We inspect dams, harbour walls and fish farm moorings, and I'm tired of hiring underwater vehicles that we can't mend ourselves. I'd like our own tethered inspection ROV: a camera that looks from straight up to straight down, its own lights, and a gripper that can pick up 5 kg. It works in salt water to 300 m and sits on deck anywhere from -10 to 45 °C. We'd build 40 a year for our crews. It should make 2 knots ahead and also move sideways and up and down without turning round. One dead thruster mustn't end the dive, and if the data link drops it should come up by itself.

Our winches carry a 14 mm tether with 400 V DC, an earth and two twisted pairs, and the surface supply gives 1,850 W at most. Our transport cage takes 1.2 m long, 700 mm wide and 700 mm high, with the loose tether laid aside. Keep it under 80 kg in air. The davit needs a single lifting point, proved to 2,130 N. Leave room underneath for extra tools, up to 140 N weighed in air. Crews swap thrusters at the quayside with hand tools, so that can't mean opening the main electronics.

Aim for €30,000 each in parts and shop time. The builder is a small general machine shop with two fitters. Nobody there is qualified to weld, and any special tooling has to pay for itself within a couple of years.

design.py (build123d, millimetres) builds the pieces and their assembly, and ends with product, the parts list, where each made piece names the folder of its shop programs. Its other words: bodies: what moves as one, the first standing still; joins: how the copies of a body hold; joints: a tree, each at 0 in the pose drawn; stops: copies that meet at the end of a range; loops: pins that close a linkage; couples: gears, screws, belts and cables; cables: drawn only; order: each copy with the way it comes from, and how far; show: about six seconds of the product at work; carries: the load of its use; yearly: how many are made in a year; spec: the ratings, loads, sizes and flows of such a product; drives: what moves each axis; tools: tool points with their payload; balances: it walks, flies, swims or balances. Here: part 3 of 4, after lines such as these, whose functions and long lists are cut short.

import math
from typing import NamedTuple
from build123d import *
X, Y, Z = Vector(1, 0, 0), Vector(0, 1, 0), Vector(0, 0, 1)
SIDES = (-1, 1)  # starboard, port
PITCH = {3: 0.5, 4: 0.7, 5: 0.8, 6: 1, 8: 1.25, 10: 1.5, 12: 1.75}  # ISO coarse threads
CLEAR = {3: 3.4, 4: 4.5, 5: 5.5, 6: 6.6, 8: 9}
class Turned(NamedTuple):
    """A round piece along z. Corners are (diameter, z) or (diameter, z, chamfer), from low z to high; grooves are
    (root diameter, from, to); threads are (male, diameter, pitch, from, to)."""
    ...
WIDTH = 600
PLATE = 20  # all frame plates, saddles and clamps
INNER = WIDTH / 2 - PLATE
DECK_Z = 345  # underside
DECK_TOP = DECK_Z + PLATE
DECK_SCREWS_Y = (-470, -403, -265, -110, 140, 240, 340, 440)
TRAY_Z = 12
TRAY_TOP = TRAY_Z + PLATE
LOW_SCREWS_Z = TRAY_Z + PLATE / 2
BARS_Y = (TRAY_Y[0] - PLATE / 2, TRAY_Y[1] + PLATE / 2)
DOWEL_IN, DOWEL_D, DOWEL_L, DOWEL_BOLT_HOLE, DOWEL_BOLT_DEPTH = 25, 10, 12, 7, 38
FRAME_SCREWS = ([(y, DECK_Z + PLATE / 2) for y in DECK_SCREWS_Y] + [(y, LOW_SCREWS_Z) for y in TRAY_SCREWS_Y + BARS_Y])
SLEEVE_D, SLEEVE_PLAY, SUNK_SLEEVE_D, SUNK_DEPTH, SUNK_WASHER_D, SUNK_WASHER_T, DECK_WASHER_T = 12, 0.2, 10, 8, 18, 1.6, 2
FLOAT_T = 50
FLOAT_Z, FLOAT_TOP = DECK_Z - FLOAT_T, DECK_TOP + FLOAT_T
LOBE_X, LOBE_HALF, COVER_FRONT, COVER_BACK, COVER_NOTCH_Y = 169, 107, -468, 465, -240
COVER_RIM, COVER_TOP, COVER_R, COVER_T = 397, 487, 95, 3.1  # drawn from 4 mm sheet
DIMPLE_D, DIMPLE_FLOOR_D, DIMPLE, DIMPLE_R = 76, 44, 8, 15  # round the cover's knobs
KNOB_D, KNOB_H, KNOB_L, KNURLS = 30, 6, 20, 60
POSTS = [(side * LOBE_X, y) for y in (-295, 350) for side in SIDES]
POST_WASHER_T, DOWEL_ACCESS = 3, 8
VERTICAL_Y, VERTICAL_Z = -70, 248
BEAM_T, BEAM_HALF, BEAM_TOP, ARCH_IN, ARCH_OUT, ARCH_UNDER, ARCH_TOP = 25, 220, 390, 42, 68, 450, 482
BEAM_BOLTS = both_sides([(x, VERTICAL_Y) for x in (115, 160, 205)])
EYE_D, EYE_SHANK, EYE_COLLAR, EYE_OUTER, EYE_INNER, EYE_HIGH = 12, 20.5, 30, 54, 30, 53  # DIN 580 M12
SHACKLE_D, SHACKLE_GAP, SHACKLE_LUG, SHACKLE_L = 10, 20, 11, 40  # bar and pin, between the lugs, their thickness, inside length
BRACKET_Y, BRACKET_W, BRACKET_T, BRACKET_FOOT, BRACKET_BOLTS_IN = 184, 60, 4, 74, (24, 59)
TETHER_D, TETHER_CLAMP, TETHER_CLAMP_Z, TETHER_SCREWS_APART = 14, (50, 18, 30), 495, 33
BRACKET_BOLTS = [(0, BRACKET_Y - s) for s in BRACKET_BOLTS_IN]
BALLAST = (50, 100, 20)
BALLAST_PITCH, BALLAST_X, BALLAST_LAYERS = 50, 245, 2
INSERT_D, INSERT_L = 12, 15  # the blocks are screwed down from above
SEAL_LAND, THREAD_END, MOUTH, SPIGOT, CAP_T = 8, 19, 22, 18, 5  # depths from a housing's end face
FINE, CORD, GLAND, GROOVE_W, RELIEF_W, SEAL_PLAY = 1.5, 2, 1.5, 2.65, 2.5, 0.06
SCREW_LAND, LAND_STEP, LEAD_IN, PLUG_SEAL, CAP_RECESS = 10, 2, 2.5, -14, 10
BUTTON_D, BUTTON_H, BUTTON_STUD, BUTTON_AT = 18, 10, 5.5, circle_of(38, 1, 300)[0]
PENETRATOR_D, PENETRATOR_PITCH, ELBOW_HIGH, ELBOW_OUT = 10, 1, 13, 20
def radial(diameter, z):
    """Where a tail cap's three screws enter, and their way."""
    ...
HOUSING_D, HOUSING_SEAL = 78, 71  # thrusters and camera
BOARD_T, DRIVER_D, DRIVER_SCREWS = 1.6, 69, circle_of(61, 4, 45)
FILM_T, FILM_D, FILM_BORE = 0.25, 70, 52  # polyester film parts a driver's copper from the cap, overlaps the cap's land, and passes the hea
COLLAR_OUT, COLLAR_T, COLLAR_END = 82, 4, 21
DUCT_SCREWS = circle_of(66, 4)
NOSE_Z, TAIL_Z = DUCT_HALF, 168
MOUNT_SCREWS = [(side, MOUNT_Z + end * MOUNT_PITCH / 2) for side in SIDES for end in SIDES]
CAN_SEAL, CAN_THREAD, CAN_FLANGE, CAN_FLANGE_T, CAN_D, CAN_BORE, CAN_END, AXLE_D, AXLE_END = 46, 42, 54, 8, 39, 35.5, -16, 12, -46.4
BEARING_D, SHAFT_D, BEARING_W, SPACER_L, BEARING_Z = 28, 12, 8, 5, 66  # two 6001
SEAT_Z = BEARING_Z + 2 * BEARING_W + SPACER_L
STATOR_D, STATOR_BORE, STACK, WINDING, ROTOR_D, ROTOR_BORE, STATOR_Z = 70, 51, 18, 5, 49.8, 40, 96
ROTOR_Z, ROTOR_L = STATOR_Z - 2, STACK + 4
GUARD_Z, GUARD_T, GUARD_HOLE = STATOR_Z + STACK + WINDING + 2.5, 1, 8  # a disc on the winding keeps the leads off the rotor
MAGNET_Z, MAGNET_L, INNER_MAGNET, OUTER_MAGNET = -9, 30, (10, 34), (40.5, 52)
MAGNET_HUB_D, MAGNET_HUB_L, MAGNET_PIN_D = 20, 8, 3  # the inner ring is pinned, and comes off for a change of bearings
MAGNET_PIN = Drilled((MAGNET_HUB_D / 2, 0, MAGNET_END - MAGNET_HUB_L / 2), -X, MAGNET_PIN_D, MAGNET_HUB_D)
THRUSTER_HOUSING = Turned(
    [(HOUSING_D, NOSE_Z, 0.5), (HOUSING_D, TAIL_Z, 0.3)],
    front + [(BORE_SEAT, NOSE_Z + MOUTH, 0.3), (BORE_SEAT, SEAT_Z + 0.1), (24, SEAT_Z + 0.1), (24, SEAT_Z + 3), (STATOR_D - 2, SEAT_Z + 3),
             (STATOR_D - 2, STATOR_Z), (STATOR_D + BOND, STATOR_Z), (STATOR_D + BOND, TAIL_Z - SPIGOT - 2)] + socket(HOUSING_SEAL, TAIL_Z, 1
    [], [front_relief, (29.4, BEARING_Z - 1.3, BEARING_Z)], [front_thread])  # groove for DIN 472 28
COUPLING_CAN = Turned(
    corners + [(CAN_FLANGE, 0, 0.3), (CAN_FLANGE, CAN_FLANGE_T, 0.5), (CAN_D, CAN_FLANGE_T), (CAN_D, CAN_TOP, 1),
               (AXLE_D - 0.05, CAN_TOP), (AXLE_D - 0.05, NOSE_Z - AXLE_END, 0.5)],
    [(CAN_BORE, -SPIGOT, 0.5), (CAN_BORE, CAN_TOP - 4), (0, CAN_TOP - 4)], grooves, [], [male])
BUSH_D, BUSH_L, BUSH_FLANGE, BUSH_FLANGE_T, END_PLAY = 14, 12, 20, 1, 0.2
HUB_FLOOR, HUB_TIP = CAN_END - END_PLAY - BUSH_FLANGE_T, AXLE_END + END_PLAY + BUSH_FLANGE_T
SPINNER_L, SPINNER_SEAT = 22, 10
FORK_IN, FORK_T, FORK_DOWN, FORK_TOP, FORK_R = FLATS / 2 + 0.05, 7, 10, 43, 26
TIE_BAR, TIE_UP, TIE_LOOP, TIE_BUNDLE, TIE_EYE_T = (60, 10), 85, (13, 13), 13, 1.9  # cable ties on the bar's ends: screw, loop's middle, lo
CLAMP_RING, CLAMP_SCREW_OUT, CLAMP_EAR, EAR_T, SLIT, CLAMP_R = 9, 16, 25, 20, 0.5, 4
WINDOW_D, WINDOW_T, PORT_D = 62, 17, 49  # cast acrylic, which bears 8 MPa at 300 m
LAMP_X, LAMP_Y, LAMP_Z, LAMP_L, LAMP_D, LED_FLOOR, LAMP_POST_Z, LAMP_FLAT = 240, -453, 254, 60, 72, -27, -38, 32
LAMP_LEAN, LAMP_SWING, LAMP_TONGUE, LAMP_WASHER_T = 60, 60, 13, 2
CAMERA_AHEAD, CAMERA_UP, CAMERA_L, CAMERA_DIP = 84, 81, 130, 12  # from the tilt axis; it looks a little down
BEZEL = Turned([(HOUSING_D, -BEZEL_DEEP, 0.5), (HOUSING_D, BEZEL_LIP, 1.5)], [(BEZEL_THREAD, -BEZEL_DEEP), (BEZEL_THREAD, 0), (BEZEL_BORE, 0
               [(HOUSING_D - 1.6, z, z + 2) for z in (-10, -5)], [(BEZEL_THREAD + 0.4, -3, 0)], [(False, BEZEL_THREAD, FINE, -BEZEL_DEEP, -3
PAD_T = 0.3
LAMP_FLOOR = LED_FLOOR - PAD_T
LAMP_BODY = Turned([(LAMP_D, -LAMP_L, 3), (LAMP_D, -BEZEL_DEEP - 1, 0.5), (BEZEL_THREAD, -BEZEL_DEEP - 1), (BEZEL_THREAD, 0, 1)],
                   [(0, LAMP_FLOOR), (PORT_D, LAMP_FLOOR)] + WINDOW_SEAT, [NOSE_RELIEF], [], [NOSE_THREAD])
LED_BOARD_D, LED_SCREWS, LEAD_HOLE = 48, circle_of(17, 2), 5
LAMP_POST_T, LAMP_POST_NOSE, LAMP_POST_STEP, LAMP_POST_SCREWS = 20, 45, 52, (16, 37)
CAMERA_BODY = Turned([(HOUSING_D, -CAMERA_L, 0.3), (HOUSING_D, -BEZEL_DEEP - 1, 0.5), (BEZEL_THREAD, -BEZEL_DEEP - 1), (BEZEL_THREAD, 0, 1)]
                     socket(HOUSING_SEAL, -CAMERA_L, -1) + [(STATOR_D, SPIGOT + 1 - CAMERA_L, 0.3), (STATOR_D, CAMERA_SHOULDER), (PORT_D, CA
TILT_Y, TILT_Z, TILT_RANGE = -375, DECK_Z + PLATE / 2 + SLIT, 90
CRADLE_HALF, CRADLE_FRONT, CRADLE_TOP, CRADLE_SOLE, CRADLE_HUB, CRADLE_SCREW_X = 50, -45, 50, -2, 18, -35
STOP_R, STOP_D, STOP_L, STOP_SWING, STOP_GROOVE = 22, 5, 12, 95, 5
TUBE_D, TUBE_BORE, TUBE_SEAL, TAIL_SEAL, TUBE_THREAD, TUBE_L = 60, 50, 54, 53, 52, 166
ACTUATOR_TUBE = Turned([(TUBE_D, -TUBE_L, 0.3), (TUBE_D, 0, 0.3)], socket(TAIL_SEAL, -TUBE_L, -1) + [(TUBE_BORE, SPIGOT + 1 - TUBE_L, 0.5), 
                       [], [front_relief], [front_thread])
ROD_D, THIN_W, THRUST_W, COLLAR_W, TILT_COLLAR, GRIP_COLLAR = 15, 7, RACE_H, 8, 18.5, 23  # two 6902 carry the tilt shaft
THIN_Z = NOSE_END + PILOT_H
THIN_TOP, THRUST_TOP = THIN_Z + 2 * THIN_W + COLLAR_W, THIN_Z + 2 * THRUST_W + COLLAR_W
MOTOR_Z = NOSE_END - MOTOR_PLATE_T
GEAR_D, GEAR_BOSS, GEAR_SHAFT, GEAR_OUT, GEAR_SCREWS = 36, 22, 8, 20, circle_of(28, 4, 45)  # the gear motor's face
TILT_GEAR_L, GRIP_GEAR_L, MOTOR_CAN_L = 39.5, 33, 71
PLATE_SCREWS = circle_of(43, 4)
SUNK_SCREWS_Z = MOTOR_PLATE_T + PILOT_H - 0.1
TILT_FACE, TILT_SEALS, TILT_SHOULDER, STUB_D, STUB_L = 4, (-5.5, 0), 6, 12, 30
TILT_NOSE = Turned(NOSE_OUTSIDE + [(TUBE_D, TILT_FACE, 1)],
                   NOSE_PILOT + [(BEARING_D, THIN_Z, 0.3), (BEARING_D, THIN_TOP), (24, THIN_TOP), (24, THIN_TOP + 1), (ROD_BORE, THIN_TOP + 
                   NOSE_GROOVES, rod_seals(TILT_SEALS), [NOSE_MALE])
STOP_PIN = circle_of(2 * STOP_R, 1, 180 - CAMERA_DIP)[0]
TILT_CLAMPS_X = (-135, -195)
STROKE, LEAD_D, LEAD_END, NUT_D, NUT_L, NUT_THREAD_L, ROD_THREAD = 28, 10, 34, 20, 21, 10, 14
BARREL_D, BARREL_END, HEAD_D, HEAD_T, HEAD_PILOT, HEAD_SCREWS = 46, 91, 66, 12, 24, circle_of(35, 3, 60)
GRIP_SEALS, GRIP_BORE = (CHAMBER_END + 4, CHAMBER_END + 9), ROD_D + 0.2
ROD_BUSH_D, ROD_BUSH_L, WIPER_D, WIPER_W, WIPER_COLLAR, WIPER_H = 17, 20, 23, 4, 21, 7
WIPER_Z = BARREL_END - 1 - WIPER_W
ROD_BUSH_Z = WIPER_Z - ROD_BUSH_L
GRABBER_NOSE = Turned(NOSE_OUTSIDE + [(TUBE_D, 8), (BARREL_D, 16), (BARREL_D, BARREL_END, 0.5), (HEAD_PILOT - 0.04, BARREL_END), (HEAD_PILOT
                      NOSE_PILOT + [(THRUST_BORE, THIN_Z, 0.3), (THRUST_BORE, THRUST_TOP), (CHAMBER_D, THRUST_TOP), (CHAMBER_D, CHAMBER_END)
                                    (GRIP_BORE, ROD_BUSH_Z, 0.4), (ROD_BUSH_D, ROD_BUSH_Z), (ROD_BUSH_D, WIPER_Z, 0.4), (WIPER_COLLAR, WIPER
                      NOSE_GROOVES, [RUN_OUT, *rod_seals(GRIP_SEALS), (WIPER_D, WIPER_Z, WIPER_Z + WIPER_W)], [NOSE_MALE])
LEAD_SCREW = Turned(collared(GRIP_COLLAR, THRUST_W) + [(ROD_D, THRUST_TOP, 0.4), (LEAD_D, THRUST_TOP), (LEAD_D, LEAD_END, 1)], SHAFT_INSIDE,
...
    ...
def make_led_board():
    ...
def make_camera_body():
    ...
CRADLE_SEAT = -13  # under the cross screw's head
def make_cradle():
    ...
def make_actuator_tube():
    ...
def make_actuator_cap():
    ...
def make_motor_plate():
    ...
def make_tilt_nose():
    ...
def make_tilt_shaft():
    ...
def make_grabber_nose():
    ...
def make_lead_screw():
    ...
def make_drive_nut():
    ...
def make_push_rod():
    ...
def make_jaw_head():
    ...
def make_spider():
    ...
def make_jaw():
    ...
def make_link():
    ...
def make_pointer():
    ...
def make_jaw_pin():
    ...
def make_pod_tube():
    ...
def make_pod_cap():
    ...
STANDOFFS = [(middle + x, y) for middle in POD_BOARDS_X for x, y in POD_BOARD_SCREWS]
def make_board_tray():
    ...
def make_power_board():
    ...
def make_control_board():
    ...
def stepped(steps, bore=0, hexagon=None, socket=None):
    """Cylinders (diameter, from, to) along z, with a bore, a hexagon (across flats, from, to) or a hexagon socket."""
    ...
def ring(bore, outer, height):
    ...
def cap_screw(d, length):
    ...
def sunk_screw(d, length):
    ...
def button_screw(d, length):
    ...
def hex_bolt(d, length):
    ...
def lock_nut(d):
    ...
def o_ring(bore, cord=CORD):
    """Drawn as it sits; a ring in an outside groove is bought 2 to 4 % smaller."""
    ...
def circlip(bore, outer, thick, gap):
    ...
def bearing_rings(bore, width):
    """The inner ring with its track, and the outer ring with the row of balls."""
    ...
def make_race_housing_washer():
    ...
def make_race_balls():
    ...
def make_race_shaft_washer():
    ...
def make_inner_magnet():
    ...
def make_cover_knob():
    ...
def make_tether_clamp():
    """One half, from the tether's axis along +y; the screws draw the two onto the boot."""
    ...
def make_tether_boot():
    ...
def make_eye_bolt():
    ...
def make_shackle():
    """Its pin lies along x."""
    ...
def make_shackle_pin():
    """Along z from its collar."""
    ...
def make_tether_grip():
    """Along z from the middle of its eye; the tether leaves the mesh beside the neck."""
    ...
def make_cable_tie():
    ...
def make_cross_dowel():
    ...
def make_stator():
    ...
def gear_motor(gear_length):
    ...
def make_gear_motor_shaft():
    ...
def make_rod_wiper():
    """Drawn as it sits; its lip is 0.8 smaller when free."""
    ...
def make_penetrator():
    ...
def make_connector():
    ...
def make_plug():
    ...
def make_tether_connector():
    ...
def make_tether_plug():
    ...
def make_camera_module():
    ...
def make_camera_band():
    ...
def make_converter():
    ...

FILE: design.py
def copies(places, piece):
    return [place * piece for place in places]


def upright(points, z, turn=Location()):
    return [Pos(x, y, z) * turn for x, y in points]


def pattern(places, points, z, turn=Location()):
    return [place * Pos(x, y, z) * turn for place in places for x, y in points]


def along(places, *heights):
    return [place * Pos(0, 0, z) for place in places for z in heights]


def clamp_screws(places, bore, gap):
    return [place * Pos(*hole.at) * Rot(90, 0, 0) for place in places for hole in clamp_holes(bore, gap)]


def ports(kind):
    return [pod_port(*PORTS[name]) for name in PORT_KINDS[kind]]


def pin_places(point):
    return [finger * Pos(*point, FORK_HALF) for finger in FINGERS]


TILT_CLAMPS = [frame_at((x - up * PLATE / 2, TILT_Y, TILT_Z), X * up, Y) for x in TILT_CLAMPS_X for up in SIDES]
PINS = pin_places(SPIDER_PIN) + pin_places((LUG_R, 0)) + pin_places(HEEL_PIN)
LINK_TURN = math.degrees(math.atan2(HEEL_PIN[1], HEEL_PIN[0] - LUG_R))
POINTER = FINGERS[0] * Pos(*POINTER_FOOT, JAW_T / 2) * Rot(0, 0, math.degrees(math.atan2(POINTER_WAY.Y, POINTER_WAY.X)))
CANS = [t * Pos(0, 0, NOSE_Z) * FLIP for t in THRUSTERS]
CAP_SCREWS = [cap * frame_at(at, -way, Z) for caps, outer in ((CAPS, HOUSING_D), (TAILS, TUBE_D)) for cap in caps for at, way in radial(outer, -SCREW_LAND / 2)]
FORK_SCREWS = [t * frame_at((side * (FORK_IN + FORK_T), 0, z), X * side, Z) for t in THRUSTERS for side, z in MOUNT_SCREWS]
THRUST_BEARINGS = [GRABBER * Pos(0, 0, THIN_Z), GRABBER * Pos(0, 0, THRUST_TOP) * FLIP]
BARS = [Pos(0, y, 0) * Rot(0, 0, turn) * Plane.XZ.offset(-PLATE / 2).location for y, turn in zip(BARS_Y, (0, 180))]  # their dowels are reached from outside
SUNK_Z = DECK_TOP - SUNK_DEPTH
PORTHOLES = LAMPS + [CAMERA]
POD_BOARDS = [SHELF * Pos(x, 0, STANDOFF_L) for x in POD_BOARDS_X]
FRAME_DOWELS = ([Pos(side * (INNER - DOWEL_IN), y, z) for side in SIDES for y, z in FRAME_SCREWS if y not in BARS_Y]
                + [Pos(side * (INNER - DOWEL_IN), y, LOW_SCREWS_Z) * Rot(math.copysign(90, -y), 0, 0) for side in SIDES for y in BARS_Y])

if __name__ == "__main__":
    ball_inner, ball_outer = bearing_rings(SHAFT_D, BEARING_W)
    thin_inner, thin_outer = bearing_rings(ROD_D, THIN_W)
    assembly = Compound(children=[
        *copies([Plane.YZ.offset(x).location for x in (-WIDTH / 2, INNER)], make_side_frame()),  # Side frame
        Pos(0, 0, DECK_Z) * make_deck(),  # Deck-1
        Pos(0, 0, TRAY_Z) * make_bottom_tray(),  # Bottom tray-1
        *copies(BARS, make_cross_bar()),  # Cross bar
        *copies([Pos(side * WIDTH / 2, y, z) * Rot(0, 90 * side, 0) for side in SIDES for y, z in FRAME_SCREWS], sunk_screw(6, 55)),  # Frame screw
        *copies(FRAME_DOWELS, make_cross_dowel()),  # Frame dowel
        Pos(0, 0, FLOAT_Z) * make_lower_float(),  # Lower float-1
        Pos(0, 0, DECK_TOP) * make_upper_float(),  # Upper float-1
        *copies([Pos(side * LOBE_X, 0, FLOAT_TOP) for side in SIDES], make_crown_float()),  # Crown float
        Location() * make_cover(),  # Cover-1
        *copies(upright(POSTS, DECK_Z), make_float_post()),  # Float post
        *copies(upright(POSTS, FLOAT_TOP), ring(13, 37, POST_WASHER_T)),  # Post washer
        *copies(upright(POSTS, FLOAT_Z), ring(8.4, SLEEVE_D, FLOAT_T)),  # Float sleeve
        *copies(upright(POSTS, FLOAT_Z - 1.5), ring(8.4, 40, 1.5)),  # Float washer
        *copies(upright(POSTS, FLOAT_Z - 1.5, FLIP), hex_bolt(8, 70)),  # Float bolt
        *copies(upright(POSTS, COVER_TOP - DIMPLE), make_cover_knob()),  # Cover knob
        Plane.XZ.offset(-VERTICAL_Y - BEAM_T / 2).location * make_lift_beam(),  # Lift beam-1
        LIFT * make_eye_bolt(),  # Lift eye-1
        SHACKLE * make_shackle(),  # Shackle-1
        SHACKLE * Pos(SHACKLE_GAP / 2 + SHACKLE_LUG, 0, 0) * Rot(0, 90, 0) * make_shackle_pin(),  # Shackle pin-1
        TETHER_GRIP * make_tether_grip(),  # Tether grip-1
        *copies(upright(BEAM_BOLTS + BRACKET_BOLTS, DECK_Z), ring(8.4, SLEEVE_D, PLATE)),  # Deck sleeve
        *copies(upright(BEAM_BOLTS + BRACKET_BOLTS, DECK_Z - DECK_WASHER_T), ring(8.4, 24, DECK_WASHER_T)),  # Deck washer
        *copies(upright(BEAM_BOLTS + BRACKET_BOLTS, DECK_Z - DECK_WASHER_T, FLIP), cap_screw(8, 40)),  # Deck bolt
        Pos(0, BRACKET_Y, DECK_TOP) * Rot(0, 0, -90) * make_tether_bracket(),  # Tether bracket-1
        *copies(upright(BRACKET_BOLTS, DECK_TOP + BRACKET_T), lock_nut(8)),  # Deck nut
        *copies([BOOT * Rot(0, 0, turn) for turn in (180, 0)], make_tether_clamp()),  # Tether clamp
        BOOT * make_tether_boot(),  # Tether boot-1
        *copies([BOOT * Pos(x, TETHER_CLAMP[1]) * Rot(-90, 0, 0) for x, _ in BRACKET_CLAMP_HOLES], cap_screw(6, 50)),  # Tether screw
        *copies([BOOT * Pos(x, -TETHER_CLAMP[1] - BRACKET_T) * Rot(90, 0, 0) for x, _ in BRACKET_CLAMP_HOLES], lock_nut(6)),  # Tether nut
        *copies(upright(INSERTS, TRAY_TOP - INSERT_L), ring(8, INSERT_D, INSERT_L)),  # Ballast insert
        *copies(along(BLOCKS, *(k * BALLAST[2] for k in range(BALLAST_LAYERS))) + [TRIM_BLOCK], make_ballast_block()),  # Ballast block
        *copies(upright(BALLAST_BOLTS, TRAY_TOP + BALLAST_LAYERS * BALLAST[2]), cap_screw(8, 55)),  # Ballast bolt
        *copies(upright(TRIM_BOLTS, TRAY_TOP + BALLAST[2]), cap_screw(8, 35)),  # Trim bolt

        *copies(HANGERS, make_thruster_hanger()),  # Thruster hanger
        *copies(FORK_SCREWS, button_screw(6, 16)),  # Fork screw
        *copies(upright(SUNK_BOLTS, DECK_Z), ring(6.4, SUNK_SLEEVE_D, PLATE - SUNK_DEPTH)),  # Hanger sleeve
        *copies(upright(SUNK_BOLTS, SUNK_Z), ring(6.4, SUNK_WASHER_D, SUNK_WASHER_T)),  # Hanger washer
        *copies(upright(SUNK_BOLTS, SUNK_Z + SUNK_WASHER_T), cap_screw(6, 25)),  # Hanger screw
        *copies(TIES, make_cable_tie()),  # Cable tie
        *copies(along(TIES, TIE_EYE_T), button_screw(5, 16)),  # Tie screw
        *copies(SADDLES, make_pod_saddle()),  # Pod saddle
        *copies(SADDLES, make_pod_clamp()),  # Pod clamp
        *copies(clamp_screws(SADDLES, *POD_CLAMP), cap_screw(6, 35)),  # Clamp screw
        *copies(STANDS, make_grabber_stand()),  # Grabber stand
        *copies(TILT_CLAMPS + STANDS, make_actuator_clamp()),  # Actuator clamp
        *copies(clamp_screws(STANDS, *ACTUATOR_CLAMP), cap_screw(6, 45)),  # Stand screw
        *copies(upright(TILT_BOLTS, DECK_Z - EAR_T, FLIP), hex_bolt(6, 70)),  # Tilt bolt
        *copies(upright(TILT_BOLTS, DECK_TOP + 2 * SLIT + EAR_T), lock_nut(6)),  # Tilt nut
        *copies([foot * Pos(0, PLATE) * Rot(-90, 0, 0) for foot in HUNG_FEET + STAND_FEET], sunk_screw(6, 55)),  # Foot screw
        *copies([foot * Pos(0, -DOWEL_IN) * Rot(0, 0, 90) for foot in HUNG_FEET + STAND_FEET], make_cross_dowel()),  # Foot dowel

        *copies(THRUSTERS, make_thruster_housing()),  # Thruster housing
        *copies(along(THRUSTERS, STATOR_Z), make_stator()),  # Thruster motor stator
        *copies(along(THRUSTERS, ROTOR_Z), ring(ROTOR_BORE, ROTOR_D, ROTOR_L)),  # Thruster motor rotor
        *copies(THRUSTERS, make_motor_shaft()),  # Motor shaft
        *copies(along(THRUSTERS, BEARING_Z, SEAT_Z - BEARING_W), ball_inner),  # Motor bearing inner ring
        *copies(along(THRUSTERS, BEARING_Z, SEAT_Z - BEARING_W), ball_outer),  # Motor bearing outer ring
        *copies(along(THRUSTERS, BEARING_Z + BEARING_W), make_bearing_spacer()),  # Bearing spacer
        *copies(along(THRUSTERS, BEARING_Z - 1.2), circlip(23.6, 29.4, 1.2, 5.4)),  # Bore circlip
        *copies(along(THRUSTERS, BEARING_Z - 1), circlip(11.5, 15.1, 1, 3.3)),  # Shaft circlip
        *copies(THRUSTERS, make_inner_magnet()),  # Inner magnet ring
        *copies([t * frame_at(MAGNET_PIN.at, MAGNET_PIN.along, Z) for t in THRUSTERS], ring(MAGNET_PIN_D - 1.2, MAGNET_PIN_D, MAGNET_HUB_D)),  # Magnet pin
        *copies(along(THRUSTERS, GUARD_Z), make_lead_guard()),  # Lead guard
        *copies(along(THRUSTERS, MAGNET_Z), ring(*OUTER_MAGNET, MAGNET_L)),  # Outer magnet ring
        *copies(CANS, make_coupling_can()),  # Coupling can
        *copies(along(CANS, -SEAL_LAND / 2), o_ring(CAN_SEAL - 2 * GLAND)),  # Can O-ring
        *copies(THRUSTERS, make_duct()),  # Duct
        *copies(pattern(THRUSTERS, DUCT_SCREWS, NOSE_Z - COLLAR_T, FLIP), cap_screw(4, 12)),  # Duct screw
        *copies([t for k, t in enumerate(THRUSTERS) if k in RIGHT_HANDED], make_right_propeller()),  # Right propeller
        *copies([t for k, t in enumerate(THRUSTERS) if k not in RIGHT_HANDED], make_left_propeller()),  # Left propeller
        *copies([t * end for t in THRUSTERS for end in (Pos(0, 0, HUB_FLOOR), Pos(0, 0, HUB_TIP) * FLIP)],
                stepped([(BUSH_D, BUSH_FLANGE_T - BUSH_L, 0), (BUSH_FLANGE, 0, BUSH_FLANGE_T)], AXLE_D + 0.03)),  # Propeller bush
        *copies(pattern(THRUSTERS, [(0, 0)], AXLE_END, FLIP), make_spinner()),  # Spinner
        *copies(pattern(THRUSTERS, [(0, 0)], AXLE_END - SPINNER_SEAT, FLIP), cap_screw(6, 20)),  # Spinner screw
        *copies(CAPS, make_end_cap()),  # End cap
        *copies(along(CAPS, PLUG_SEAL), o_ring(HOUSING_SEAL - 2 * GLAND)),  # End cap O-ring
        *copies(CAP_SCREWS, sunk_screw(3, 6)),  # Cap screw
        *copies(along(DRIVERS, -FILM_T), make_driver_insulator()),  # Driver insulator
        *copies(DRIVERS, make_driver_board()),  # Driver board
        *copies(pattern(DRIVERS + [CAMERA_MODULE], DRIVER_SCREWS, BOARD_T), button_screw(3, 8)),  # Driver screw
        *copies(ELBOWS, make_penetrator()),  # Penetrator
        *copies(pattern(BACKS, [BUTTON_AT], 0), turned(Turned([(4, -BUTTON_STUD, 0.4), (4, 0), (BUTTON_D, 0), (BUTTON_D, BUTTON_H, 2)]))),  # Button anode

        *copies(LAMPS, make_lamp_body()),  # Lamp body
        *copies(along(LAMPS, LAMP_FLOOR), round_board(LED_BOARD_D, LED_SCREWS, [(0, 0)], LEAD_HOLE, PAD_T)),  # Thermal pad
        *copies(along(LAMPS, LED_FLOOR), make_led_board()),  # LED board
        *copies(pattern(LAMPS, LED_SCREWS, LED_FLOOR + BOARD_T), button_screw(3, 6)),  # LED screw
        *copies(along(LAMPS, LED_FLOOR + BOARD_T), make_reflector()),  # Reflector
        LAMP_POSTS[0] * make_starboard_lamp_post(),  # Starboard lamp post-1
        LAMP_POSTS[1] * make_port_lamp_post(),  # Port lamp post-1
        *copies(along(LAMP_POSTS, LAMP_POST_T), circlip(8.1, 14.8, LAMP_WASHER_T, 0.5)),  # Lamp washer
        *copies(along(LAMP_POSTS, LAMP_POST_T + LAMP_WASHER_T), hex_bolt(8, 35)),  # Lamp bolt
        *copies(along(PORTHOLES, -WINDOW_T), make_window()),  # Window
        *copies(along(PORTHOLES, -WINDOW_T / 2), o_ring(WINDOW_D - 2 * GLAND)),  # Window O-ring
        *copies(PORTHOLES, make_bezel()),  # Bezel
        CAMERA * make_camera_body(),  # Camera body-1
        CAMERA_MODULE * make_camera_module(),  # Camera module-1
        CRADLE * make_cradle(),  # Cradle-1
        CRADLE * make_camera_band(),  # Camera band-1
        CRADLE * Pos(CRADLE_SCREW_X, 0, CRADLE_SEAT) * FLIP * cap_screw(5, 20),  # Cradle screw-1

        *copies(ACTUATORS, make_actuator_tube()),  # Actuator tube
        *copies(TAILS, make_actuator_cap()),  # Actuator cap
        *copies(along(ACTUATORS, -SEAL_LAND / 2), o_ring(TUBE_SEAL - 2 * GLAND)),  # Tube O-ring
        *copies(along(TAILS, PLUG_SEAL), o_ring(TAIL_SEAL - 2 * GLAND)),  # Tail O-ring
        *copies(along(ACTUATORS, MOTOR_Z), make_motor_plate()),  # Motor plate
        *copies(pattern(ACTUATORS, GEAR_SCREWS, MOTOR_Z + SUNK_SCREWS_Z), sunk_screw(3, 12)),  # Motor screw
        *copies(pattern(ACTUATORS, PLATE_SCREWS, MOTOR_Z, FLIP), cap_screw(3, 10)),  # Plate screw
        *copies(along([TILT], THIN_Z, THIN_TOP - THIN_W), thin_inner),  # Output bearing inner ring
        *copies(along([TILT], THIN_Z, THIN_TOP - THIN_W), thin_outer),  # Output bearing outer ring
        *copies(THRUST_BEARINGS, make_race_shaft_washer()),  # Thrust bearing shaft washer
        *copies(THRUST_BEARINGS, make_race_balls()),  # Thrust bearing balls
        *copies(THRUST_BEARINGS, make_race_housing_washer()),  # Thrust bearing housing washer
        *copies(along([TILT], *TILT_SEALS) + along([GRABBER], *GRIP_SEALS), o_ring(ROD_D - 0.5)),  # Rod O-ring
        TILT * Pos(0, 0, MOTOR_Z) * gear_motor(TILT_GEAR_L),  # Tilt gear motor-1
        TILT * Pos(0, 0, MOTOR_Z) * make_gear_motor_shaft(),  # Tilt motor shaft-1
        TILT * make_tilt_nose(),  # Tilt nose-1
        TILT * Pos(*STOP_PIN, TILT_FACE - STOP_L / 2) * stepped([(STOP_D, 0, STOP_L)]),  # Stop pin-1
        TILT * make_tilt_shaft(),  # Tilt shaft-1
        GRABBER * Pos(0, 0, MOTOR_Z) * gear_motor(GRIP_GEAR_L),  # Grabber gear motor-1
        GRABBER * Pos(0, 0, MOTOR_Z) * make_gear_motor_shaft(),  # Grabber motor shaft-1
        GRABBER * make_grabber_nose(),  # Grabber nose-1
        GRABBER * make_lead_screw(),  # Lead screw-1
        GRABBER * make_drive_nut(),  # Drive nut-1
        GRABBER * make_push_rod(),  # Push rod-1
        GRABBER * Pos(0, 0, ROD_BUSH_Z) * ring(ROD_D + 0.06, ROD_BUSH_D, ROD_BUSH_L),  # Rod bush-1
        GRABBER * Pos(0, 0, WIPER_Z) * make_rod_wiper(),  # Rod wiper-1
        GRABBER * Pos(0, 0, BARREL_END) * make_jaw_head(),  # Jaw head-1
        *copies(pattern([GRABBER], HEAD_SCREWS, BARREL_END + HEAD_T), cap_screw(4, 20)),  # Head screw
        GRABBER * Pos(0, 0, ROD_END) * make_spider(),  # Spider-1
        GRABBER * Pos(0, 0, ROD_END + SPIDER_T) * cap_screw(5, 20),  # Spider screw-1
        *copies(along(FINGERS, -JAW_T / 2), make_jaw()),  # Jaw
        *copies([f * Pos(LUG_R, 0, z) * Rot(0, 0, LINK_TURN) for f in FINGERS for z in (-FORK_HALF, FORK_HALF - LINK_T)], make_link()),  # Link
        *copies(PINS, make_jaw_pin()),  # Jaw pin
        *copies(along(PINS, -PIN_GRIP - 0.75), circlip(4, 9, 0.7, 3.3)),  # Pin clip
        POINTER * make_pointer(),  # Pointer-1
        *copies(pattern([POINTER], [(0, 0), (POINTER_PITCH, 0)], POINTER_T), button_screw(3, 12)),  # Pointer screw

        frame_at((0, POD_Y, POD_Z), X, Y) * make_pod_tube(),  # Pod tube-1
        *copies(POD_ENDS, make_pod_cap()),  # Pod cap
        *copies(along(POD_ENDS, *POD_SEALS), o_ring(POD_SEAL - 2 * POD_GLAND, POD_CORD)),  # Pod O-ring
        *copies(pattern(POD_ENDS, POD_SCREWS, POD_FLANGE), ring(4.3, 8, TOOTHED_T)),  # Pod washer
        *copies(pattern(POD_ENDS, POD_SCREWS, POD_FLANGE + TOOTHED_T), cap_screw(4, 20)),  # Pod screw
        *copies(ports("Tether"), make_tether_connector()),  # Tether connector
        *copies(ports("Tether"), make_tether_plug()),  # Tether plug
        *copies(ports("Thruster"), make_connector()),  # Thruster connector
        *copies(ports("Thruster"), make_plug()),  # Thruster plug
        *copies(ports("Camera"), make_connector()),  # Camera connector
        *copies(ports("Camera"), make_plug()),  # Camera plug
        *copies(ports("Lamp"), make_connector()),  # Lamp connector
        *copies(ports("Lamp"), make_plug()),  # Lamp plug
        *copies(ports("Actuator"), make_connector()),  # Actuator connector
        *copies(ports("Actuator"), make_plug()),  # Actuator plug
        *copies([pod_port(*port) for port in VENT_PORTS], stepped([(PORT_THREAD, -16, 0), (14, 0, 16)], hexagon=(19, 0, 7))),  # Vent plug
        pod_port(*DEPTH_PORT) * stepped([(MAIN_THREAD, -MAIN_SHANK, 0), (18, 0, 26)], hexagon=(22, 0, 7)),  # Depth sensor-1
        *copies(along([pod_port(side, MAIN_PORT) for side in SIDES], -POD_WALL - MAIN_NUT_T), stepped([], MAIN_THREAD, (19, 0, MAIN_NUT_T))),  # Port nut
        *copies(along(POD_ENDS, POD_FLANGE), ring(CLEAR[6], ANODE_D, ANODE_T)),  # Anode
        *copies(along(POD_ENDS, POD_FLANGE + ANODE_T), cap_screw(6, 20)),  # Anode screw
        POD_ENDS[0] * Pos(0, 0, POD_FLOOR - CONVERTER_T) * make_converter(),  # Bus converter-1
        *copies(pattern(POD_ENDS[:1], CAP_MOUNTS, POD_FLOOR - CONVERTER_T, FLIP), cap_screw(5, 20)),  # Converter screw
        *copies(pattern(POD_ENDS, [EARTH_STUD], POD_FLOOR, FLIP), stepped([(4, -7, EARTH_HIGH), (9, 0, 3)], hexagon=(7, 3, 8))),  # Earth stud
        SHELF * make_board_tray(),  # Board tray-1
        *copies(pattern(POD_ENDS[1:], CAP_MOUNTS, POD_FLOOR - SHELF_T, FLIP), cap_screw(5, 10)),  # Tray screw
        *copies(pattern([SHELF], STANDOFFS, 0), ring(3, STANDOFF_D, STANDOFF_L)),  # Standoff
        POD_BOARDS[0] * make_control_board(),  # Control board-1
        POD_BOARDS[1] * make_power_board(),  # Power board-1
        *copies(pattern(POD_BOARDS, POD_BOARD_SCREWS, BOARD_T), button_screw(3, 6)),  # Board screw
    ])


# ================================================================ the product
def named(piece, *numbers):
    return [f"{piece}-{n}" for n in numbers]


def of(unit, *pieces, each=1):
    """The copies that belong to unit number 0, 1, ..., where each unit has so many."""
    return [f"{piece}-{unit * each + k + 1}" for piece in pieces for k in range(each)]


def thread_list(threads):
    return [{"male": male, "d": d, "pitch": pitch, "from": [0, 0, z0], "to": [0, 0, z1]} for male, d, pitch, z0, z1 in threads]


def made(name, material, finish, shape=None):
    entry = {"folder": name.lower().replace(" ", "_"), "material": material, "finish": finish}
    return {name: entry | ({"threads": thread_list(shape.threads)} if shape else {})}


def bought(name, sold_as, material=None, finish=None, grams=None, threads=None, **more):
    entry = {"bought": sold_as, "material": material, "finish": finish, "grams": grams, "threads": threads}
    return {name: {word: value for word, value in entry.items() if value} | more}


def stainless(sizes):
    return {name: {"bought": size, "material": STAINLESS, "finish": "stainless steel"} for name, size in sizes.items()}


ALUMINIUM, STAINLESS, BRONZE, ACETAL = "aluminium 6061-T6", "stainless steel 316", "phosphor bronze", "acetal (POM)"
WHITE, RED, YELLOW, BLACK, ANODISED, BRIGHT = "#eef0e6 plastic", "#8e2418 paint", "#f0d23c plastic", "black plastic", "black anodised", "stainless steel"
THRUSTER_MOTOR = "frameless torque motor 70 x 18, bore 40, 48 V, 1.25 N m, Hall sensors"
COUPLING = "magnetic coupling 52 x 30, 8 poles, 3.5 N m, rotors sealed in epoxy"

THRUST_BEARING = "thrust ball bearing 51102, 15 x 28 x 9"
TILT_MOTOR = "planetary gear motor 36 mm, 24 V, 100:1, 3 N m, keyed shaft, with encoder"
GRIP_MOTOR = "planetary gear motor 36 mm, 24 V, 200 rpm, 0.9 N m, keyed shaft, encoder"
GEAR_THREADS = [{"male": False, "d": 3, "pitch": PITCH[3], "from": [x, y, 0], "to": [x, y, -7]} for x, y in GEAR_SCREWS]
DOWEL_THREAD = [{"male": False, "d": 6, "pitch": PITCH[6], "from": [-5, 0, 0], "to": [5, 0, 0]}]
PORT_MALE, MAIN_MALE = (True, PORT_THREAD, FINE, 0, -16), (True, MAIN_THREAD, FINE, -10, -MAIN_SHANK)


def wet_mate(kind, pins):
    return (bought(f"{kind} connector", f"wet-mate bulkhead connector M12 x 1.5, keyed, {pins} pins, 300 V 10 A, with face seal", STAINLESS, BRIGHT, 42,
                   thread_list([PORT_MALE, (True, 16, FINE, 22, 8)]))
            | bought(f"{kind} plug", f"wet-mate cable plug with locking sleeve, keyed, {pins} pins, 300 V 10 A", "polyurethane", BLACK, 24, thread_list([(False, 16, FINE, 8, 22)])))


PIECES = {
    **made("Side frame", "PP", WHITE), **made("Deck", "PP", "#4e2420 plastic"), **made("Bottom tray", "PP", WHITE), **made("Cross bar", "PP", WHITE),
    **made("Lower float", "foam", RED), **made("Upper float", "foam", RED), **made("Crown float", "foam", RED), **made("Cover", "ASA", YELLOW),
    **made("Float post", STAINLESS, BRIGHT), **made("Lift beam", ALUMINIUM, ANODISED), **made("Tether bracket", STAINLESS, BRIGHT), **made("Ballast block", STAINLESS, "black paint"),
    **made("Thruster hanger", ALUMINIUM, ANODISED), **made("Pod saddle", ACETAL, BLACK), **made("Pod clamp", ACETAL, BLACK),
    **made("Grabber stand", ACETAL, BLACK), **made("Actuator clamp", ACETAL, BLACK),
    **made("Thruster housing", ALUMINIUM, ANODISED, THRUSTER_HOUSING), **made("End cap", ALUMINIUM, ANODISED),
    **made("Coupling can", "titanium grade 2", "titanium", COUPLING_CAN), **made("Motor shaft", STAINLESS, BRIGHT), **made("Bearing spacer", STAINLESS, BRIGHT),
    **made("Duct", "ASA", BLACK), **made("Right propeller", "PBT-GF30", "#2e1311 plastic"), **made("Left propeller", "PBT-GF30", "#2e1311 plastic"),
    **made("Spinner", ALUMINIUM, ANODISED), **made("Driver board", "FR4", "green"), **made("Driver insulator", "PET", "white plastic"), **made("Lead guard", "PET", "white plastic"),
    **made("Lamp body", ALUMINIUM, ANODISED, LAMP_BODY), **made("LED board", "FR4", "white"), **made("Reflector", ALUMINIUM, "aluminium"),
    **made("Starboard lamp post", ALUMINIUM, ANODISED), **made("Port lamp post", ALUMINIUM, ANODISED), **made("Window", "acrylic", "clear"), **made("Bezel", ALUMINIUM, ANODISED, BEZEL),
    **made("Camera body", ALUMINIUM, ANODISED, CAMERA_BODY), **made("Cradle", "ASA", "#dcdcc8 plastic"),
    **made("Actuator tube", ALUMINIUM, ANODISED, ACTUATOR_TUBE), **made("Actuator cap", ALUMINIUM, ANODISED), **made("Motor plate", ALUMINIUM, "aluminium"),
    **made("Tilt nose", ALUMINIUM, ANODISED, TILT_NOSE), **made("Tilt shaft", STAINLESS, BRIGHT), **made("Grabber nose", ALUMINIUM, ANODISED, GRABBER_NOSE),
    **made("Lead screw", STAINLESS, BRIGHT, LEAD_SCREW), **made("Drive nut", BRONZE, "bronze", DRIVE_NUT), **made("Push rod", STAINLESS, BRIGHT, PUSH_ROD),
    **made("Jaw head", STAINLESS, BRIGHT), **made("Spider", STAINLESS, BRIGHT), **made("Jaw", STAINLESS, BRIGHT), **made("Link", STAINLESS, BRIGHT),
    **made("Jaw pin", BRONZE, "bronze"), **made("Pointer", STAINLESS, BRIGHT),
    **made("Pod tube", ALUMINIUM, ANODISED), **made("Pod cap", ALUMINIUM, ANODISED), **made("Board tray", "aluminium 5052-H32", "aluminium"),
    **made("Control board", "FR4", "green"), **made("Power board", "FR4", "green"),
    **stainless({
        "Frame screw": "ISO10642 M6x55", "Foot screw": "ISO10642 M6x55", "Float bolt": "ISO4017 M8x70", "Fork screw": "ISO7380 M6x16", "Hanger screw": "ISO4762 M6x25",
        "Deck bolt": "ISO4762 M8x40", "Deck nut": "ISO7040 M8", "Ballast bolt": "ISO4762 M8x55", "Trim bolt": "ISO4762 M8x35",
        "Tether screw": "ISO4762 M6x50", "Tether nut": "ISO7040 M6", "Clamp screw": "ISO4762 M6x35",
        "Stand screw": "ISO4762 M6x45", "Tilt bolt": "ISO4017 M6x70", "Tilt nut": "ISO7040 M6", "Duct screw": "ISO4762 M4x12", "Spinner screw": "ISO4762 M6x20",
        "Driver screw": "ISO7380 M3x8", "LED screw": "ISO7380 M3x6", "Lamp bolt": "ISO4017 M8x35", "Cradle screw": "ISO4762 M5x20", "Motor screw": "ISO10642 M3x12",
        "Plate screw": "ISO4762 M3x10", "Head screw": "ISO4762 M4x20", "Spider screw": "ISO4762 M5x20",
        "Pin clip": "DIN6799 4", "Pointer screw": "ISO7380 M3x12", "Pod screw": "ISO4762 M4x20", "Anode screw": "ISO4762 M6x20", "Converter screw": "ISO4762 M5x20",
        "Tray screw": "ISO4762 M5x10", "Board screw": "ISO7380 M3x6", "Standoff": "STANDOFF M3x10", "Post washer": "large washer ISO7093 M12, 37 x 3, A4",
        "Float washer": "penny washer M8, 40 x 1.5, A4", "Hanger washer": "large washer ISO7093 M6, 18 x 1.6, A4", "Deck washer": "large washer ISO7093 M8, 24 x 2, A4",
        "Cap screw": "ISO10642 M3x6", "Tie screw": "ISO7380 M5x16", "Stop pin": "ISO2338 5x12", "Float sleeve": "spacer sleeve 8.4 x 12 x 50, A4",
        "Deck sleeve": "spacer sleeve 8.4 x 12 x 20, A4", "Hanger sleeve": "spacer sleeve 6.4 x 10 x 12, A4", "Pod washer": "serrated lock washer DIN 6798 A M4, 4.3 x 8 x 0.5, A4",
        "Lamp washer": "spring lock washer M8, DIN 127 B, 8.1 x 14.8 x 2, A4"}),
    **bought("Cover knob", "knurled thumb screw M8 x 20, low, head 30 x 6, A4", STAINLESS, BRIGHT, 39, thread_list([(True, 8, PITCH[8], 0, -KNOB_L)])),
    **bought("Ballast insert", "threaded insert M8 in M12 x 1.5, 15 long, A4", STAINLESS, BRIGHT, 6, thread_list([(True, INSERT_D, FINE, INSERT_L, 0), (False, 8, PITCH[8], INSERT_L, 0)])),
    **bought("Tether clamp", "pipe clamp half DIN 3015-1, group 3, for 22 mm", "PP", BLACK, 12),
    **bought("Tether boot", "bend restrictor for 14 mm cable, bonded to its jacket", "polyurethane", BLACK, 33),
    **bought("Magnet pin", "slotted spring pin ISO 8752 3 x 20, heavy duty, 6.32 kN", "spring steel", "oiled spring steel", 0.7, flexible=True),
    **bought("Lift eye", "eye bolt DIN580 M12, 340 kg, stainless A4", STAINLESS, BRIGHT, 165, thread_list([(True, EYE_D, PITCH[EYE_D], 0, -EYE_SHANK)])),
    **bought("Shackle", "D shackle 10 mm, 20 x 40 inside, 600 kg, stainless A4", STAINLESS, BRIGHT, 95,
             [{"male": False, "d": SHACKLE_D, "pitch": PITCH[SHACKLE_D], "from": [-SHACKLE_GAP / 2, 0, 0], "to": [-SHACKLE_GAP / 2 - SHACKLE_LUG, 0, 0]}]),
    **bought("Shackle pin", "screw pin M10 of the D shackle, drilled for seizing wire, A4", STAINLESS, BRIGHT, 35,
             thread_list([(True, SHACKLE_D, PITCH[SHACKLE_D], 2 - SHACKLE_GAP - SHACKLE_LUG, -SHACKLE_GAP - 2 * SHACKLE_LUG)])),
    **bought("Tether grip", "woven cable grip with offset eye, for 12 to 15 mm, mesh 250, breaks at 12 kN, A4", STAINLESS, BRIGHT, 110),
    **bought("Cable tie", "screw-mount cable tie, strap 4.8, eye for M5, weatherproof nylon", "nylon", BLACK, 1),
    **bought("Frame dowel", "cross dowel barrel nut M6, 10 x 12, slotted, A4", STAINLESS, BRIGHT, 5.6, DOWEL_THREAD),
    **bought("Foot dowel", "cross dowel barrel nut M6, 10 x 12, slotted, A4", STAINLESS, BRIGHT, 5.6, DOWEL_THREAD),
    **bought("Thruster motor stator", THRUSTER_MOTOR, "laminated silicon steel", "copper", 273), **bought("Thruster motor rotor", THRUSTER_MOTOR, "steel ring with neodymium magnets", "nickel", 112),
    **bought("Motor bearing inner ring", "BEARING 6001"), **bought("Motor bearing outer ring", "BEARING 6001"),
    **bought("Output bearing inner ring", "BEARING 6902"), **bought("Output bearing outer ring", "BEARING 6902"),
    **bought("Thrust bearing shaft washer", THRUST_BEARING, "bearing steel 100Cr6", "ground steel", 9.1),
    **bought("Thrust bearing balls", THRUST_BEARING, "bearing steel 100Cr6 balls in a pressed steel cage", "bright steel", 6.0),
    **bought("Thrust bearing housing washer", THRUST_BEARING, "bearing steel 100Cr6", "ground steel", 8.9),
    **bought("Bore circlip", "bore circlip DIN 472 28 x 1.2, groove 29.4 x 1.3, stainless", "stainless spring steel 301", BRIGHT, 2, flexible=True),
    **bought("Shaft circlip", "shaft circlip DIN 471 12 x 1, groove 11.5 x 1.1, stainless", "stainless spring steel 301", BRIGHT, 0.6, flexible=True),
    **bought("Inner magnet ring", COUPLING, "steel", "nickel", 200),
    **bought("Outer magnet ring", COUPLING, "steel", "black paint", 190),
    **bought("Propeller bush", "flanged plain bush 12 x 14 x 12, flange 20, plastic", "plastic", "grey plastic", 1),
    **bought("Rod bush", "plain bush 15 x 17 x 20, plastic, for use under water", "plastic", "grey plastic", 1.5),
    **bought("Rod wiper", "snap-in rod wiper 15 x 23 x 4/7, single lip", "rubber NBR", "black rubber", 1.5),
    **bought("Can O-ring", "ORING 42x2", "rubber NBR"), **bought("End cap O-ring", "ORING 66x2", "rubber NBR"), **bought("Window O-ring", "ORING 57x2", "rubber NBR"),
    **bought("Tube O-ring", "ORING 50x2", "rubber NBR"), **bought("Tail O-ring", "ORING 49x2", "rubber NBR"),
    **bought("Rod O-ring", "ORING 14.5x2", "rubber NBR"), **bought("Pod O-ring", "ORING 144x3", "rubber NBR"),
    **bought("Penetrator", "adjustable elbow cable penetrator M10 x 1, potted, with seal ring and lock nut, 300 m", "anodised aluminium", BLACK, 16, thread_list([(True, PENETRATOR_D, PENETRATOR_PITCH, 0, -10)])),
    **bought("Camera module", "zoom camera module 10x, 1080p, 12 V 4 W, AHD video, RS485 control, on a round mounting plate", "plastic and glass", BLACK, 190),
    **bought("Camera band", "ball-lock band clamp 8 mm with yellow sleeve", STAINLESS, YELLOW, 14, flexible=True),
    **bought("Tilt gear motor", TILT_MOTOR, "steel and zinc", "steel", 409, GEAR_THREADS), **bought("Tilt motor shaft", TILT_MOTOR, "steel C45", "steel", 11),
    **bought("Grabber gear motor", GRIP_MOTOR, "steel and zinc", "steel", 380, GEAR_THREADS), **bought("Grabber motor shaft", GRIP_MOTOR, "steel C45", "steel", 11),
    **bought("Tether connector", "wet-mate bulkhead connector M16 x 1.5, keyed, with locating peg, 3 power and 5 signal pins, 600 V 10 A, with face seal", STAINLESS, BRIGHT, 88,
             thread_list([MAIN_MALE, (True, 20, FINE, 22, 8)])),
    **bought("Tether plug", "wet-mate right-angle cable plug with locking sleeve, keyed, 3 power and 5 signal sockets, 600 V 10 A", "polyurethane", BLACK, 45, thread_list([(False, 20, FINE, 8, 22)])),
    **wet_mate("Thruster", 4), **wet_mate("Camera", 8), **wet_mate("Lamp", 2), **wet_mate("Actuator", 6),
    **bought("Vent plug", "vacuum test port with cap M12 x 1.5, with face seal", STAINLESS, BRIGHT, 38, thread_list([PORT_MALE])),
    **bought("Depth sensor", "piezoresistive depth sensor 0 to 35 bar, I2C, 3.3 V, M16 x 1.5, with face seal", STAINLESS, BRIGHT, 75, thread_list([MAIN_MALE])),
    **bought("Port nut", "bulkhead lock nut M16 x 1.5, 19 across flats, 5 thick, A4", STAINLESS, BRIGHT, 5, thread_list([(False, MAIN_THREAD, FINE, MAIN_NUT_T, 0)])),
    **bought("Earth stud", "earth stud M4 with ring lug, toothed lock washer and nut, A4", STAINLESS, BRIGHT, 4.5, thread_list([(True, 4, PITCH[4], 0, -7)])),
    **bought("Thermal pad", "thermal pad 48 x 0.3, insulating, die cut", "silicone", "grey rubber", 1.5),
    **bought("Anode", "zinc disc anode 44 x 12", "zinc", "zinc", 127),
    **bought("Button anode", "zinc button anode 18 x 10 with M4 stud", "zinc", "zinc", 18, thread_list([(True, 4, PITCH[4], 0, -BUTTON_STUD)])),
    **bought("Bus converter", "isolated bus converter 400 V to 48 V, 2000 W, chassis mount, with input fuse", "aluminium, potted", "aluminium", 150),
}

PROPELLERS = named("Right propeller", 1) + named("Left propeller", 1, 2) + named("Right propeller", 2, 3)
CAMERA_PARTS = ["Camera body-1", "Camera module-1", "End cap-6", "End cap O-ring-6", "Penetrator-6", "Button anode-6", "Window-3", "Window O-ring-3", "Bezel-3"] + of(5, "Driver screw", each=4) + of(5, "Cap screw", each=3)
BODIES = {
    "frame": [],
    **{f"{name} rotor": [PROPELLERS[k]] + of(k, "Motor shaft", "Thruster motor rotor", "Bearing spacer", "Shaft circlip", "Inner magnet ring", "Magnet pin", "Outer magnet ring")
       + of(k, "Motor bearing inner ring", "Propeller bush", each=2) for k, name in enumerate(THRUSTER_NAMES)},
    "camera": CAMERA_PARTS + ["Cradle-1", "Camera band-1", "Cradle screw-1", "Tilt shaft-1", "Tilt motor shaft-1"] + of(0, "Output bearing inner ring", each=2),
    **{name: of(k, "Lamp body", "Thermal pad", "LED board", "Reflector", "Window", "Window O-ring", "Bezel", "Lamp bolt", "Lamp washer") + of(k, "LED screw", each=2)
       + of(k + 6, "Penetrator", "Button anode") for k, name in enumerate(LAMP_NAMES)},
    "lead screw": ["Lead screw-1", "Grabber motor shaft-1"] + of(0, "Thrust bearing shaft washer", "Thrust bearing balls", each=2),
    "push rod": ["Push rod-1", "Drive nut-1", "Spider-1", "Spider screw-1"] + of(0, "Jaw pin", "Pin clip", each=3),
    **{f"jaw {k + 1}": of(k, "Jaw") + ["Pointer-1", "Pointer screw-1", "Pointer screw-2"] * (k == 0) for k in range(3)},
    **{f"links {k + 1}": of(k, "Link", each=2) + of(k + 3, "Jaw pin", "Pin clip") + of(k + 6, "Jaw pin", "Pin clip") for k in range(3)},
}

JOINS = [["Camera band-1", "Camera body-1", "clamp"], ["Camera band-1", "Cradle-1", "clamp"]]
for k in range(5):
    JOINS += [[*of(k, "Thruster motor stator", "Thruster housing"), "glue"], [*of(k, "Thruster motor rotor", "Motor shaft"), "glue"], [*of(k, "Outer magnet ring"), PROPELLERS[k], "glue"],
              [*of(k, "Magnet pin", "Motor shaft"), "press"], [*of(k, "Magnet pin", "Inner magnet ring"), "press"],
              [*of(k, "Lead guard", "Thruster motor stator"), "glue"]]  # the guard with silicone, which peels off
    JOINS += [[bush, PROPELLERS[k], "press"] for bush in of(k, "Propeller bush", each=2)]
    JOINS += [[inner, *of(k, "Motor shaft"), "press"] for inner in of(k, "Motor bearing inner ring", each=2)]
JOINS += [[inner, "Tilt shaft-1", "press"] for inner in named("Output bearing inner ring", 1, 2)] + [[washer, "Lead screw-1", "press"] for washer in named("Thrust bearing shaft washer", 1, 2)]
JOINS += [[crown, "Upper float-1", "glue"] for crown in named("Crown float", 1, 2)] + [[half, "Tether boot-1", "clamp"] for half in named("Tether clamp", 1, 2)]
# The tilt unit has no join: the nuts on its studs squeeze it between two pairs of straps.
JOINS += [[strap, "Actuator tube-2", "clamp"] for strap in named("Actuator clamp", 5, 6)] + [[strap, "Pod tube-1", "clamp"] for strap in named("Pod clamp", 1, 2)]
# Every screw in a metal thread gets threadlocker; listed are those that a drive would undo.
JOINS += [[*pair, "glue"] for pair in (("Push rod-1", "Drive nut-1"), ("Spider screw-1", "Push rod-1"), ("Cradle screw-1", "Tilt shaft-1"),
                                      ("Lift eye-1", "Lift beam-1"), *[of(k, "Spinner screw", "Coupling can") for k in range(5)])]
JOINS += [["Stop pin-1", "Tilt nose-1", "press"], ["Rod bush-1", "Grabber nose-1", "press"], ["Shackle-1", "Lift eye-1", "linked"], ["Tether grip-1", "Shackle-1", "linked"]]
JOINS += [[standoff, "Board tray-1", "press"] for standoff in of(0, "Standoff", each=8)]

GRIP_TURN = STROKE / PITCH[LEAD_D] * 360
LAMP_SEATS = [[f"{name.capitalize()} post-1", *of(k, "Lamp body")] for k, name in enumerate(LAMP_NAMES)]
JOINTS = [
    *[{"name": f"{name} propeller", "type": "hinge", "on": "frame", "moves": f"{name} rotor", "at": t.position, "axis": heading(t, Z)} for name, t in zip(THRUSTER_NAMES, THRUSTERS)],
    {"name": "camera tilt", "type": "hinge", "on": "frame", "moves": "camera", "at": TILT.position, "axis": -X, "range": [CAMERA_DIP - TILT_RANGE, CAMERA_DIP + TILT_RANGE]},
    *[{"name": f"{name} aim", "type": "hinge", "on": "frame", "moves": name, "at": post.position, "axis": heading(post, -Z * side), "range": [0, LAMP_SWING], "holds_by": seat}
      for side, name, post, seat in zip(SIDES, LAMP_NAMES, LAMP_POSTS, LAMP_SEATS)],
    {"name": "grip", "type": "hinge", "on": "frame", "moves": "lead screw", "at": GRABBER.position, "axis": Y, "range": [0, GRIP_TURN]},
    {"name": "rod", "type": "slide", "on": "frame", "moves": "push rod", "at": GRABBER.position, "axis": -Y, "range": [0, STROKE]},
    *[{"name": f"jaw {k + 1}", "type": "hinge", "on": "push rod", "moves": f"jaw {k + 1}", "at": spot(f, *SPIDER_PIN), "axis": heading(f, -Z)} for k, f in enumerate(FINGERS)],
    *[{"name": f"links {k + 1}", "type": "hinge", "on": "frame", "moves": f"links {k + 1}", "at": spot(f, LUG_R, 0), "axis": heading(f, -Z)} for k, f in enumerate(FINGERS)],
]


def put(copies, way=None, travel=60, **how):
    return {"put": [copies] if isinstance(copies, str) else copies} | ({"from": way, "travel": travel} if way is not None else {}) | how


def group(name, steps):
    return {"group": name, "steps": steps}


def cap_steps(k):
    inward = heading(CAPS[k], -Z)
    return [put(of(k, "End cap")), put(of(k, "End cap O-ring"), inward, 30), put(of(k, "Penetrator"), -inward, 20), put(of(k, "Button anode"), -inward, 25),
            *[put(inside, inward, 20) for inside in (of(k, "Driver insulator", "Driver board") if k < 5 else ["Camera module-1"])], put(of(k, "Driver screw", each=4), inward, 20)]


def cap_screw_steps(k):
    return [put(f"Cap screw-{n + 1}", heading(CAP_SCREWS[n], Z), 10) for n in range(3 * k, 3 * k + 3)]


def porthole_steps(k):
    ahead = heading(PORTHOLES[k], Z)
    return [group(f"window {k}", [put(of(k, "Window")), put(of(k, "Window O-ring"), ahead, 20)]), put(f"@window {k}", ahead, 25), put(of(k, "Bezel"), ahead, 25)]


def thruster_steps(k):
    """The rotor goes in on a guide sleeve. The bearings follow from the front, pressed by their inner rings while the hub is backed."""
    tail = heading(THRUSTERS[k], Z)
    front_bearing, back_bearing = zip(of(k, "Motor bearing inner ring", each=2), of(k, "Motor bearing outer ring", each=2))
    inner_bush, outer_bush = of(k, "Propeller bush", each=2)
    return [
        group(f"rotor {k}", [put(of(k, "Motor shaft")), put(of(k, "Thruster motor rotor"), tail, 30)]),
        group(f"can {k}", [put(of(k, "Coupling can")), put(of(k, "Can O-ring"), tail, 30)]),
        group(f"cap {k}", cap_steps(k)),
        group(f"propeller {k}", [put(PROPELLERS[k]), put(inner_bush, tail), put(outer_bush, -tail, 20), put(of(k, "Outer magnet ring"), tail, 40)]),
        group(f"thruster {k}", [
            put(of(k, "Thruster housing")), put(of(k, "Thruster motor stator"), tail, 90), put(f"@rotor {k}", tail, 190), put(list(back_bearing), -tail, 100),
            put(of(k, "Bearing spacer"), -tail, 100), put(list(front_bearing), -tail, 100), put(of(k, "Shaft circlip"), -tail, 90), put(of(k, "Bore circlip"), -tail, 90),
            put(of(k, "Inner magnet ring"), -tail, 45), put(of(k, "Magnet pin"), heading(THRUSTERS[k], X), 25), put(of(k, "Lead guard"), tail, 60),
            put(f"@can {k}", -tail, 80), put(f"@cap {k}", tail, 40), *cap_screw_steps(k), put(of(k, "Duct"), -tail, 100), put(of(k, "Duct screw", each=4), -tail, 100),
            put(f"@propeller {k}", -tail, 80), put(of(k, "Spinner"), -tail, 20), put(of(k, "Spinner screw"), -tail, 40)])]


def lamp_steps(k):
    inboard = heading(LAMP_POSTS[k], Z)
    return [group(f"lamp {k}", [put(of(k, "Lamp body")), put(of(k + 6, "Penetrator"), Y, 20), put(of(k + 6, "Button anode"), Y, 25), put(of(k, "Thermal pad"), -Y, 35),
                                put(of(k, "LED board"), -Y, 35), put(of(k, "LED screw", each=2), -Y, 40), put(of(k, "Reflector"), -Y, 35), *porthole_steps(k),
                                put(LAMP_SEATS[k][0], inboard, 20), put(of(k, "Lamp washer"), inboard, 10), put(of(k, "Lamp bolt"), inboard, 45)])]


def actuator_steps(k, motor, motor_shaft, shaft, nose, rings, on_shaft=(), from_front=()):
    """Shaft and bearings go into the nose, the gear motor closes it, and the tube is screwed over both."""
    ahead = heading(ACTUATORS[k], Z)
    return [
        group(f"shaft {k}", [put(shaft), put(of(0, *rings), -ahead, 15), put(of(1, *rings), ahead, 70), *on_shaft]),
        group(f"motor {k}", [put([motor, motor_shaft]), put(of(k, "Motor plate"), ahead, 30), put(of(k, "Motor screw", each=4), ahead, 30)]),
        group(f"tail {k}", [put(of(k, "Actuator cap")), put(of(k, "Tail O-ring"), ahead, 30), put(of(k + 8, "Penetrator"), -ahead, 20), put(of(k + 8, "Button anode"), -ahead, 25)]),
        group(f"actuator {k}", [put(nose), put(of(k, "Tube O-ring"), -ahead, 45), put(of(k, "Rod O-ring", each=2), ahead, 60), put(f"@shaft {k}", -ahead, 90), *from_front,
                                put(f"@motor {k}", -ahead, 30), put(of(k, "Plate screw", each=4), -ahead, 140), put(of(k, "Actuator tube"), -ahead, 170), put(f"@tail {k}", -ahead, 30),
                                *cap_screw_steps(k + 6)])]


def finger_steps(k):
    across, outward = heading(FINGERS[k], Z), heading(FINGERS[k], X)
    near_link, far_link = of(k, "Link", each=2)
    pins = [f"Jaw pin-{k + n}" for n in (1, 4, 7)]
    return [put(of(k, "Jaw"), outward), put(pins[0], across, 18), put(near_link, -across, 10), put(far_link, across, 10), put(pins[1:], across, 18),
            *[put(f"Pin clip-{k + n}", heading(FINGERS[k], Y), 12) for n in (1, 4, 7)]]


def at_ports(side, part):
    """The connectors or plugs on one pod cap."""
    return [f"{kind} {part}-{n + 1}" for kind, names in PORT_KINDS.items() for n, name in enumerate(names) if PORTS[name][0] == side]


def pod_end_steps(side):
    k, outward = (side + 1) // 2, X * side
    inside = [put("@tray", -X, 30), put(of(0, "Tray screw", each=2), -X, 30)] if k else [put("Bus converter-1", X, 30), put(of(0, "Converter screw", each=2), X, 30)]
    return [group(f"pod end {k}", [put(of(k, "Pod cap")), put(of(k, "Pod O-ring", each=2), -outward, 30), put(at_ports(side, "connector") + of(k, "Vent plug") + ["Depth sensor-1"] * k, outward, 40),
                                   put(of(k, "Port nut"), -outward, 15), put(of(k, "Anode"), outward, 40), put(of(k, "Anode screw"), outward, 50), put(of(k, "Earth stud"), -outward, 20), *inside])]


def pod_close_steps(side, travel):
    k = (side + 1) // 2
    return [put(f"@pod end {k}", X * side, travel), put(of(k, "Pod washer", each=6), X * side, 10), put(of(k, "Pod screw", each=6), X * side, 30)]


def fork_steps(k):
    return [put(of(2 * k + n, "Fork screw", each=2), heading(THRUSTERS[k], X * side), 25) for n, side in enumerate(SIDES)]


def tie_steps(ties):
    return [put(of(TIES.index(tie), piece), heading(tie, Z), 20) for tie in ties for piece in ("Cable tie", "Tie screw")]


def saddle_steps(name, k, dowels, across):
    return group(f"{name} {k}", [put(of(k, name)), put(named("Foot dowel", *dowels), across, 25)])


def clamp_steps(name, k, screw, pair, way):
    return [put(of(k, name), way, 100), put(of(pair, screw, each=2), way, 60)]


PER_SIDE = len(FRAME_SCREWS)
DOWELS_PER_SIDE = PER_SIDE - len(BARS_Y)
DECK_DOWELS = [f"Frame dowel-{side * DOWELS_PER_SIDE + n + 1}" for side in (0, 1) for n in range(len(DECK_SCREWS_Y))]
TRAY_DOWELS = [f"Frame dowel-{side * DOWELS_PER_SIDE + n + 1}" for side in (0, 1) for n in range(len(DECK_SCREWS_Y), DOWELS_PER_SIDE)]
ORDER = [
    *[step for k in range(5) for step in thruster_steps(k)], *lamp_steps(0), *lamp_steps(1),
    group("cap 5", cap_steps(5)), group("camera", [put("Camera body-1"), *porthole_steps(2), put("@cap 5", heading(CAMERA, -Z), 130), *cap_screw_steps(5)]),
    *actuator_steps(0, "Tilt gear motor-1", "Tilt motor shaft-1", "Tilt shaft-1", "Tilt nose-1", ("Output bearing inner ring", "Output bearing outer ring")),
    *actuator_steps(1, "Grabber gear motor-1", "Grabber motor shaft-1", "Lead screw-1", "Grabber nose-1", ("Thrust bearing shaft washer", "Thrust bearing balls", "Thrust bearing housing washer"),
                    [put("Drive nut-1", -Y)], [put("Rod bush-1", -Y, 35), put("Rod wiper-1", -Y, 15), put("Push rod-1", -Y, 100)]),
    group("grabber", [put("@actuator 1"), put("Jaw head-1", -Y, 40), put(of(0, "Head screw", each=3), -Y, 50), put("Spider-1", -Y, 20),
                      put("Spider screw-1", -Y, 30), *[step for k in range(3) for step in finger_steps(k)],
                      put("Pointer-1", heading(FINGERS[0], Z), 10), put(of(0, "Pointer screw", each=2), heading(FINGERS[0], Z), 15)]),
    group("tray", [put("Board tray-1"), put(of(0, "Standoff", each=8), -Z, 15), put(["Control board-1", "Power board-1"], Z, 20), put(of(0, "Board screw", each=8), Z, 20)]),
    *pod_end_steps(-1), *pod_end_steps(1),
    # The port cap is wired with its tray in the open. The starboard cap hangs 150 mm out on its service loops while it is plugged in.
    group("pod", [put("Pod tube-1"), *pod_close_steps(1, 270), *pod_close_steps(-1, 150)]),
    *[saddle_steps("Pod saddle", k, (2 * k + 1, 2 * k + 2), X) for k in range(2)], *[saddle_steps("Grabber stand", k, (2 * k + 5, 2 * k + 6), Y) for k in range(2)],
    *[group(f"hanger {k}", [put(of(k, "Thruster hanger")), *tie_steps([HANGER_TIES[k]])]) for k in range(2)],
    group("vertical thruster", [put("@thruster 4"), put("Lift beam-1", Y), *fork_steps(4), put("Lift eye-1", Z, 30)]),
    group("tilt unit", [put("@actuator 0"), put("Stop pin-1", X, 15), put("Cradle-1", X, 40), put("Cradle screw-1", heading(CRADLE, -Z), 30), put("@camera", heading(CRADLE, Z)), put("Camera band-1", in_place="tied")]),
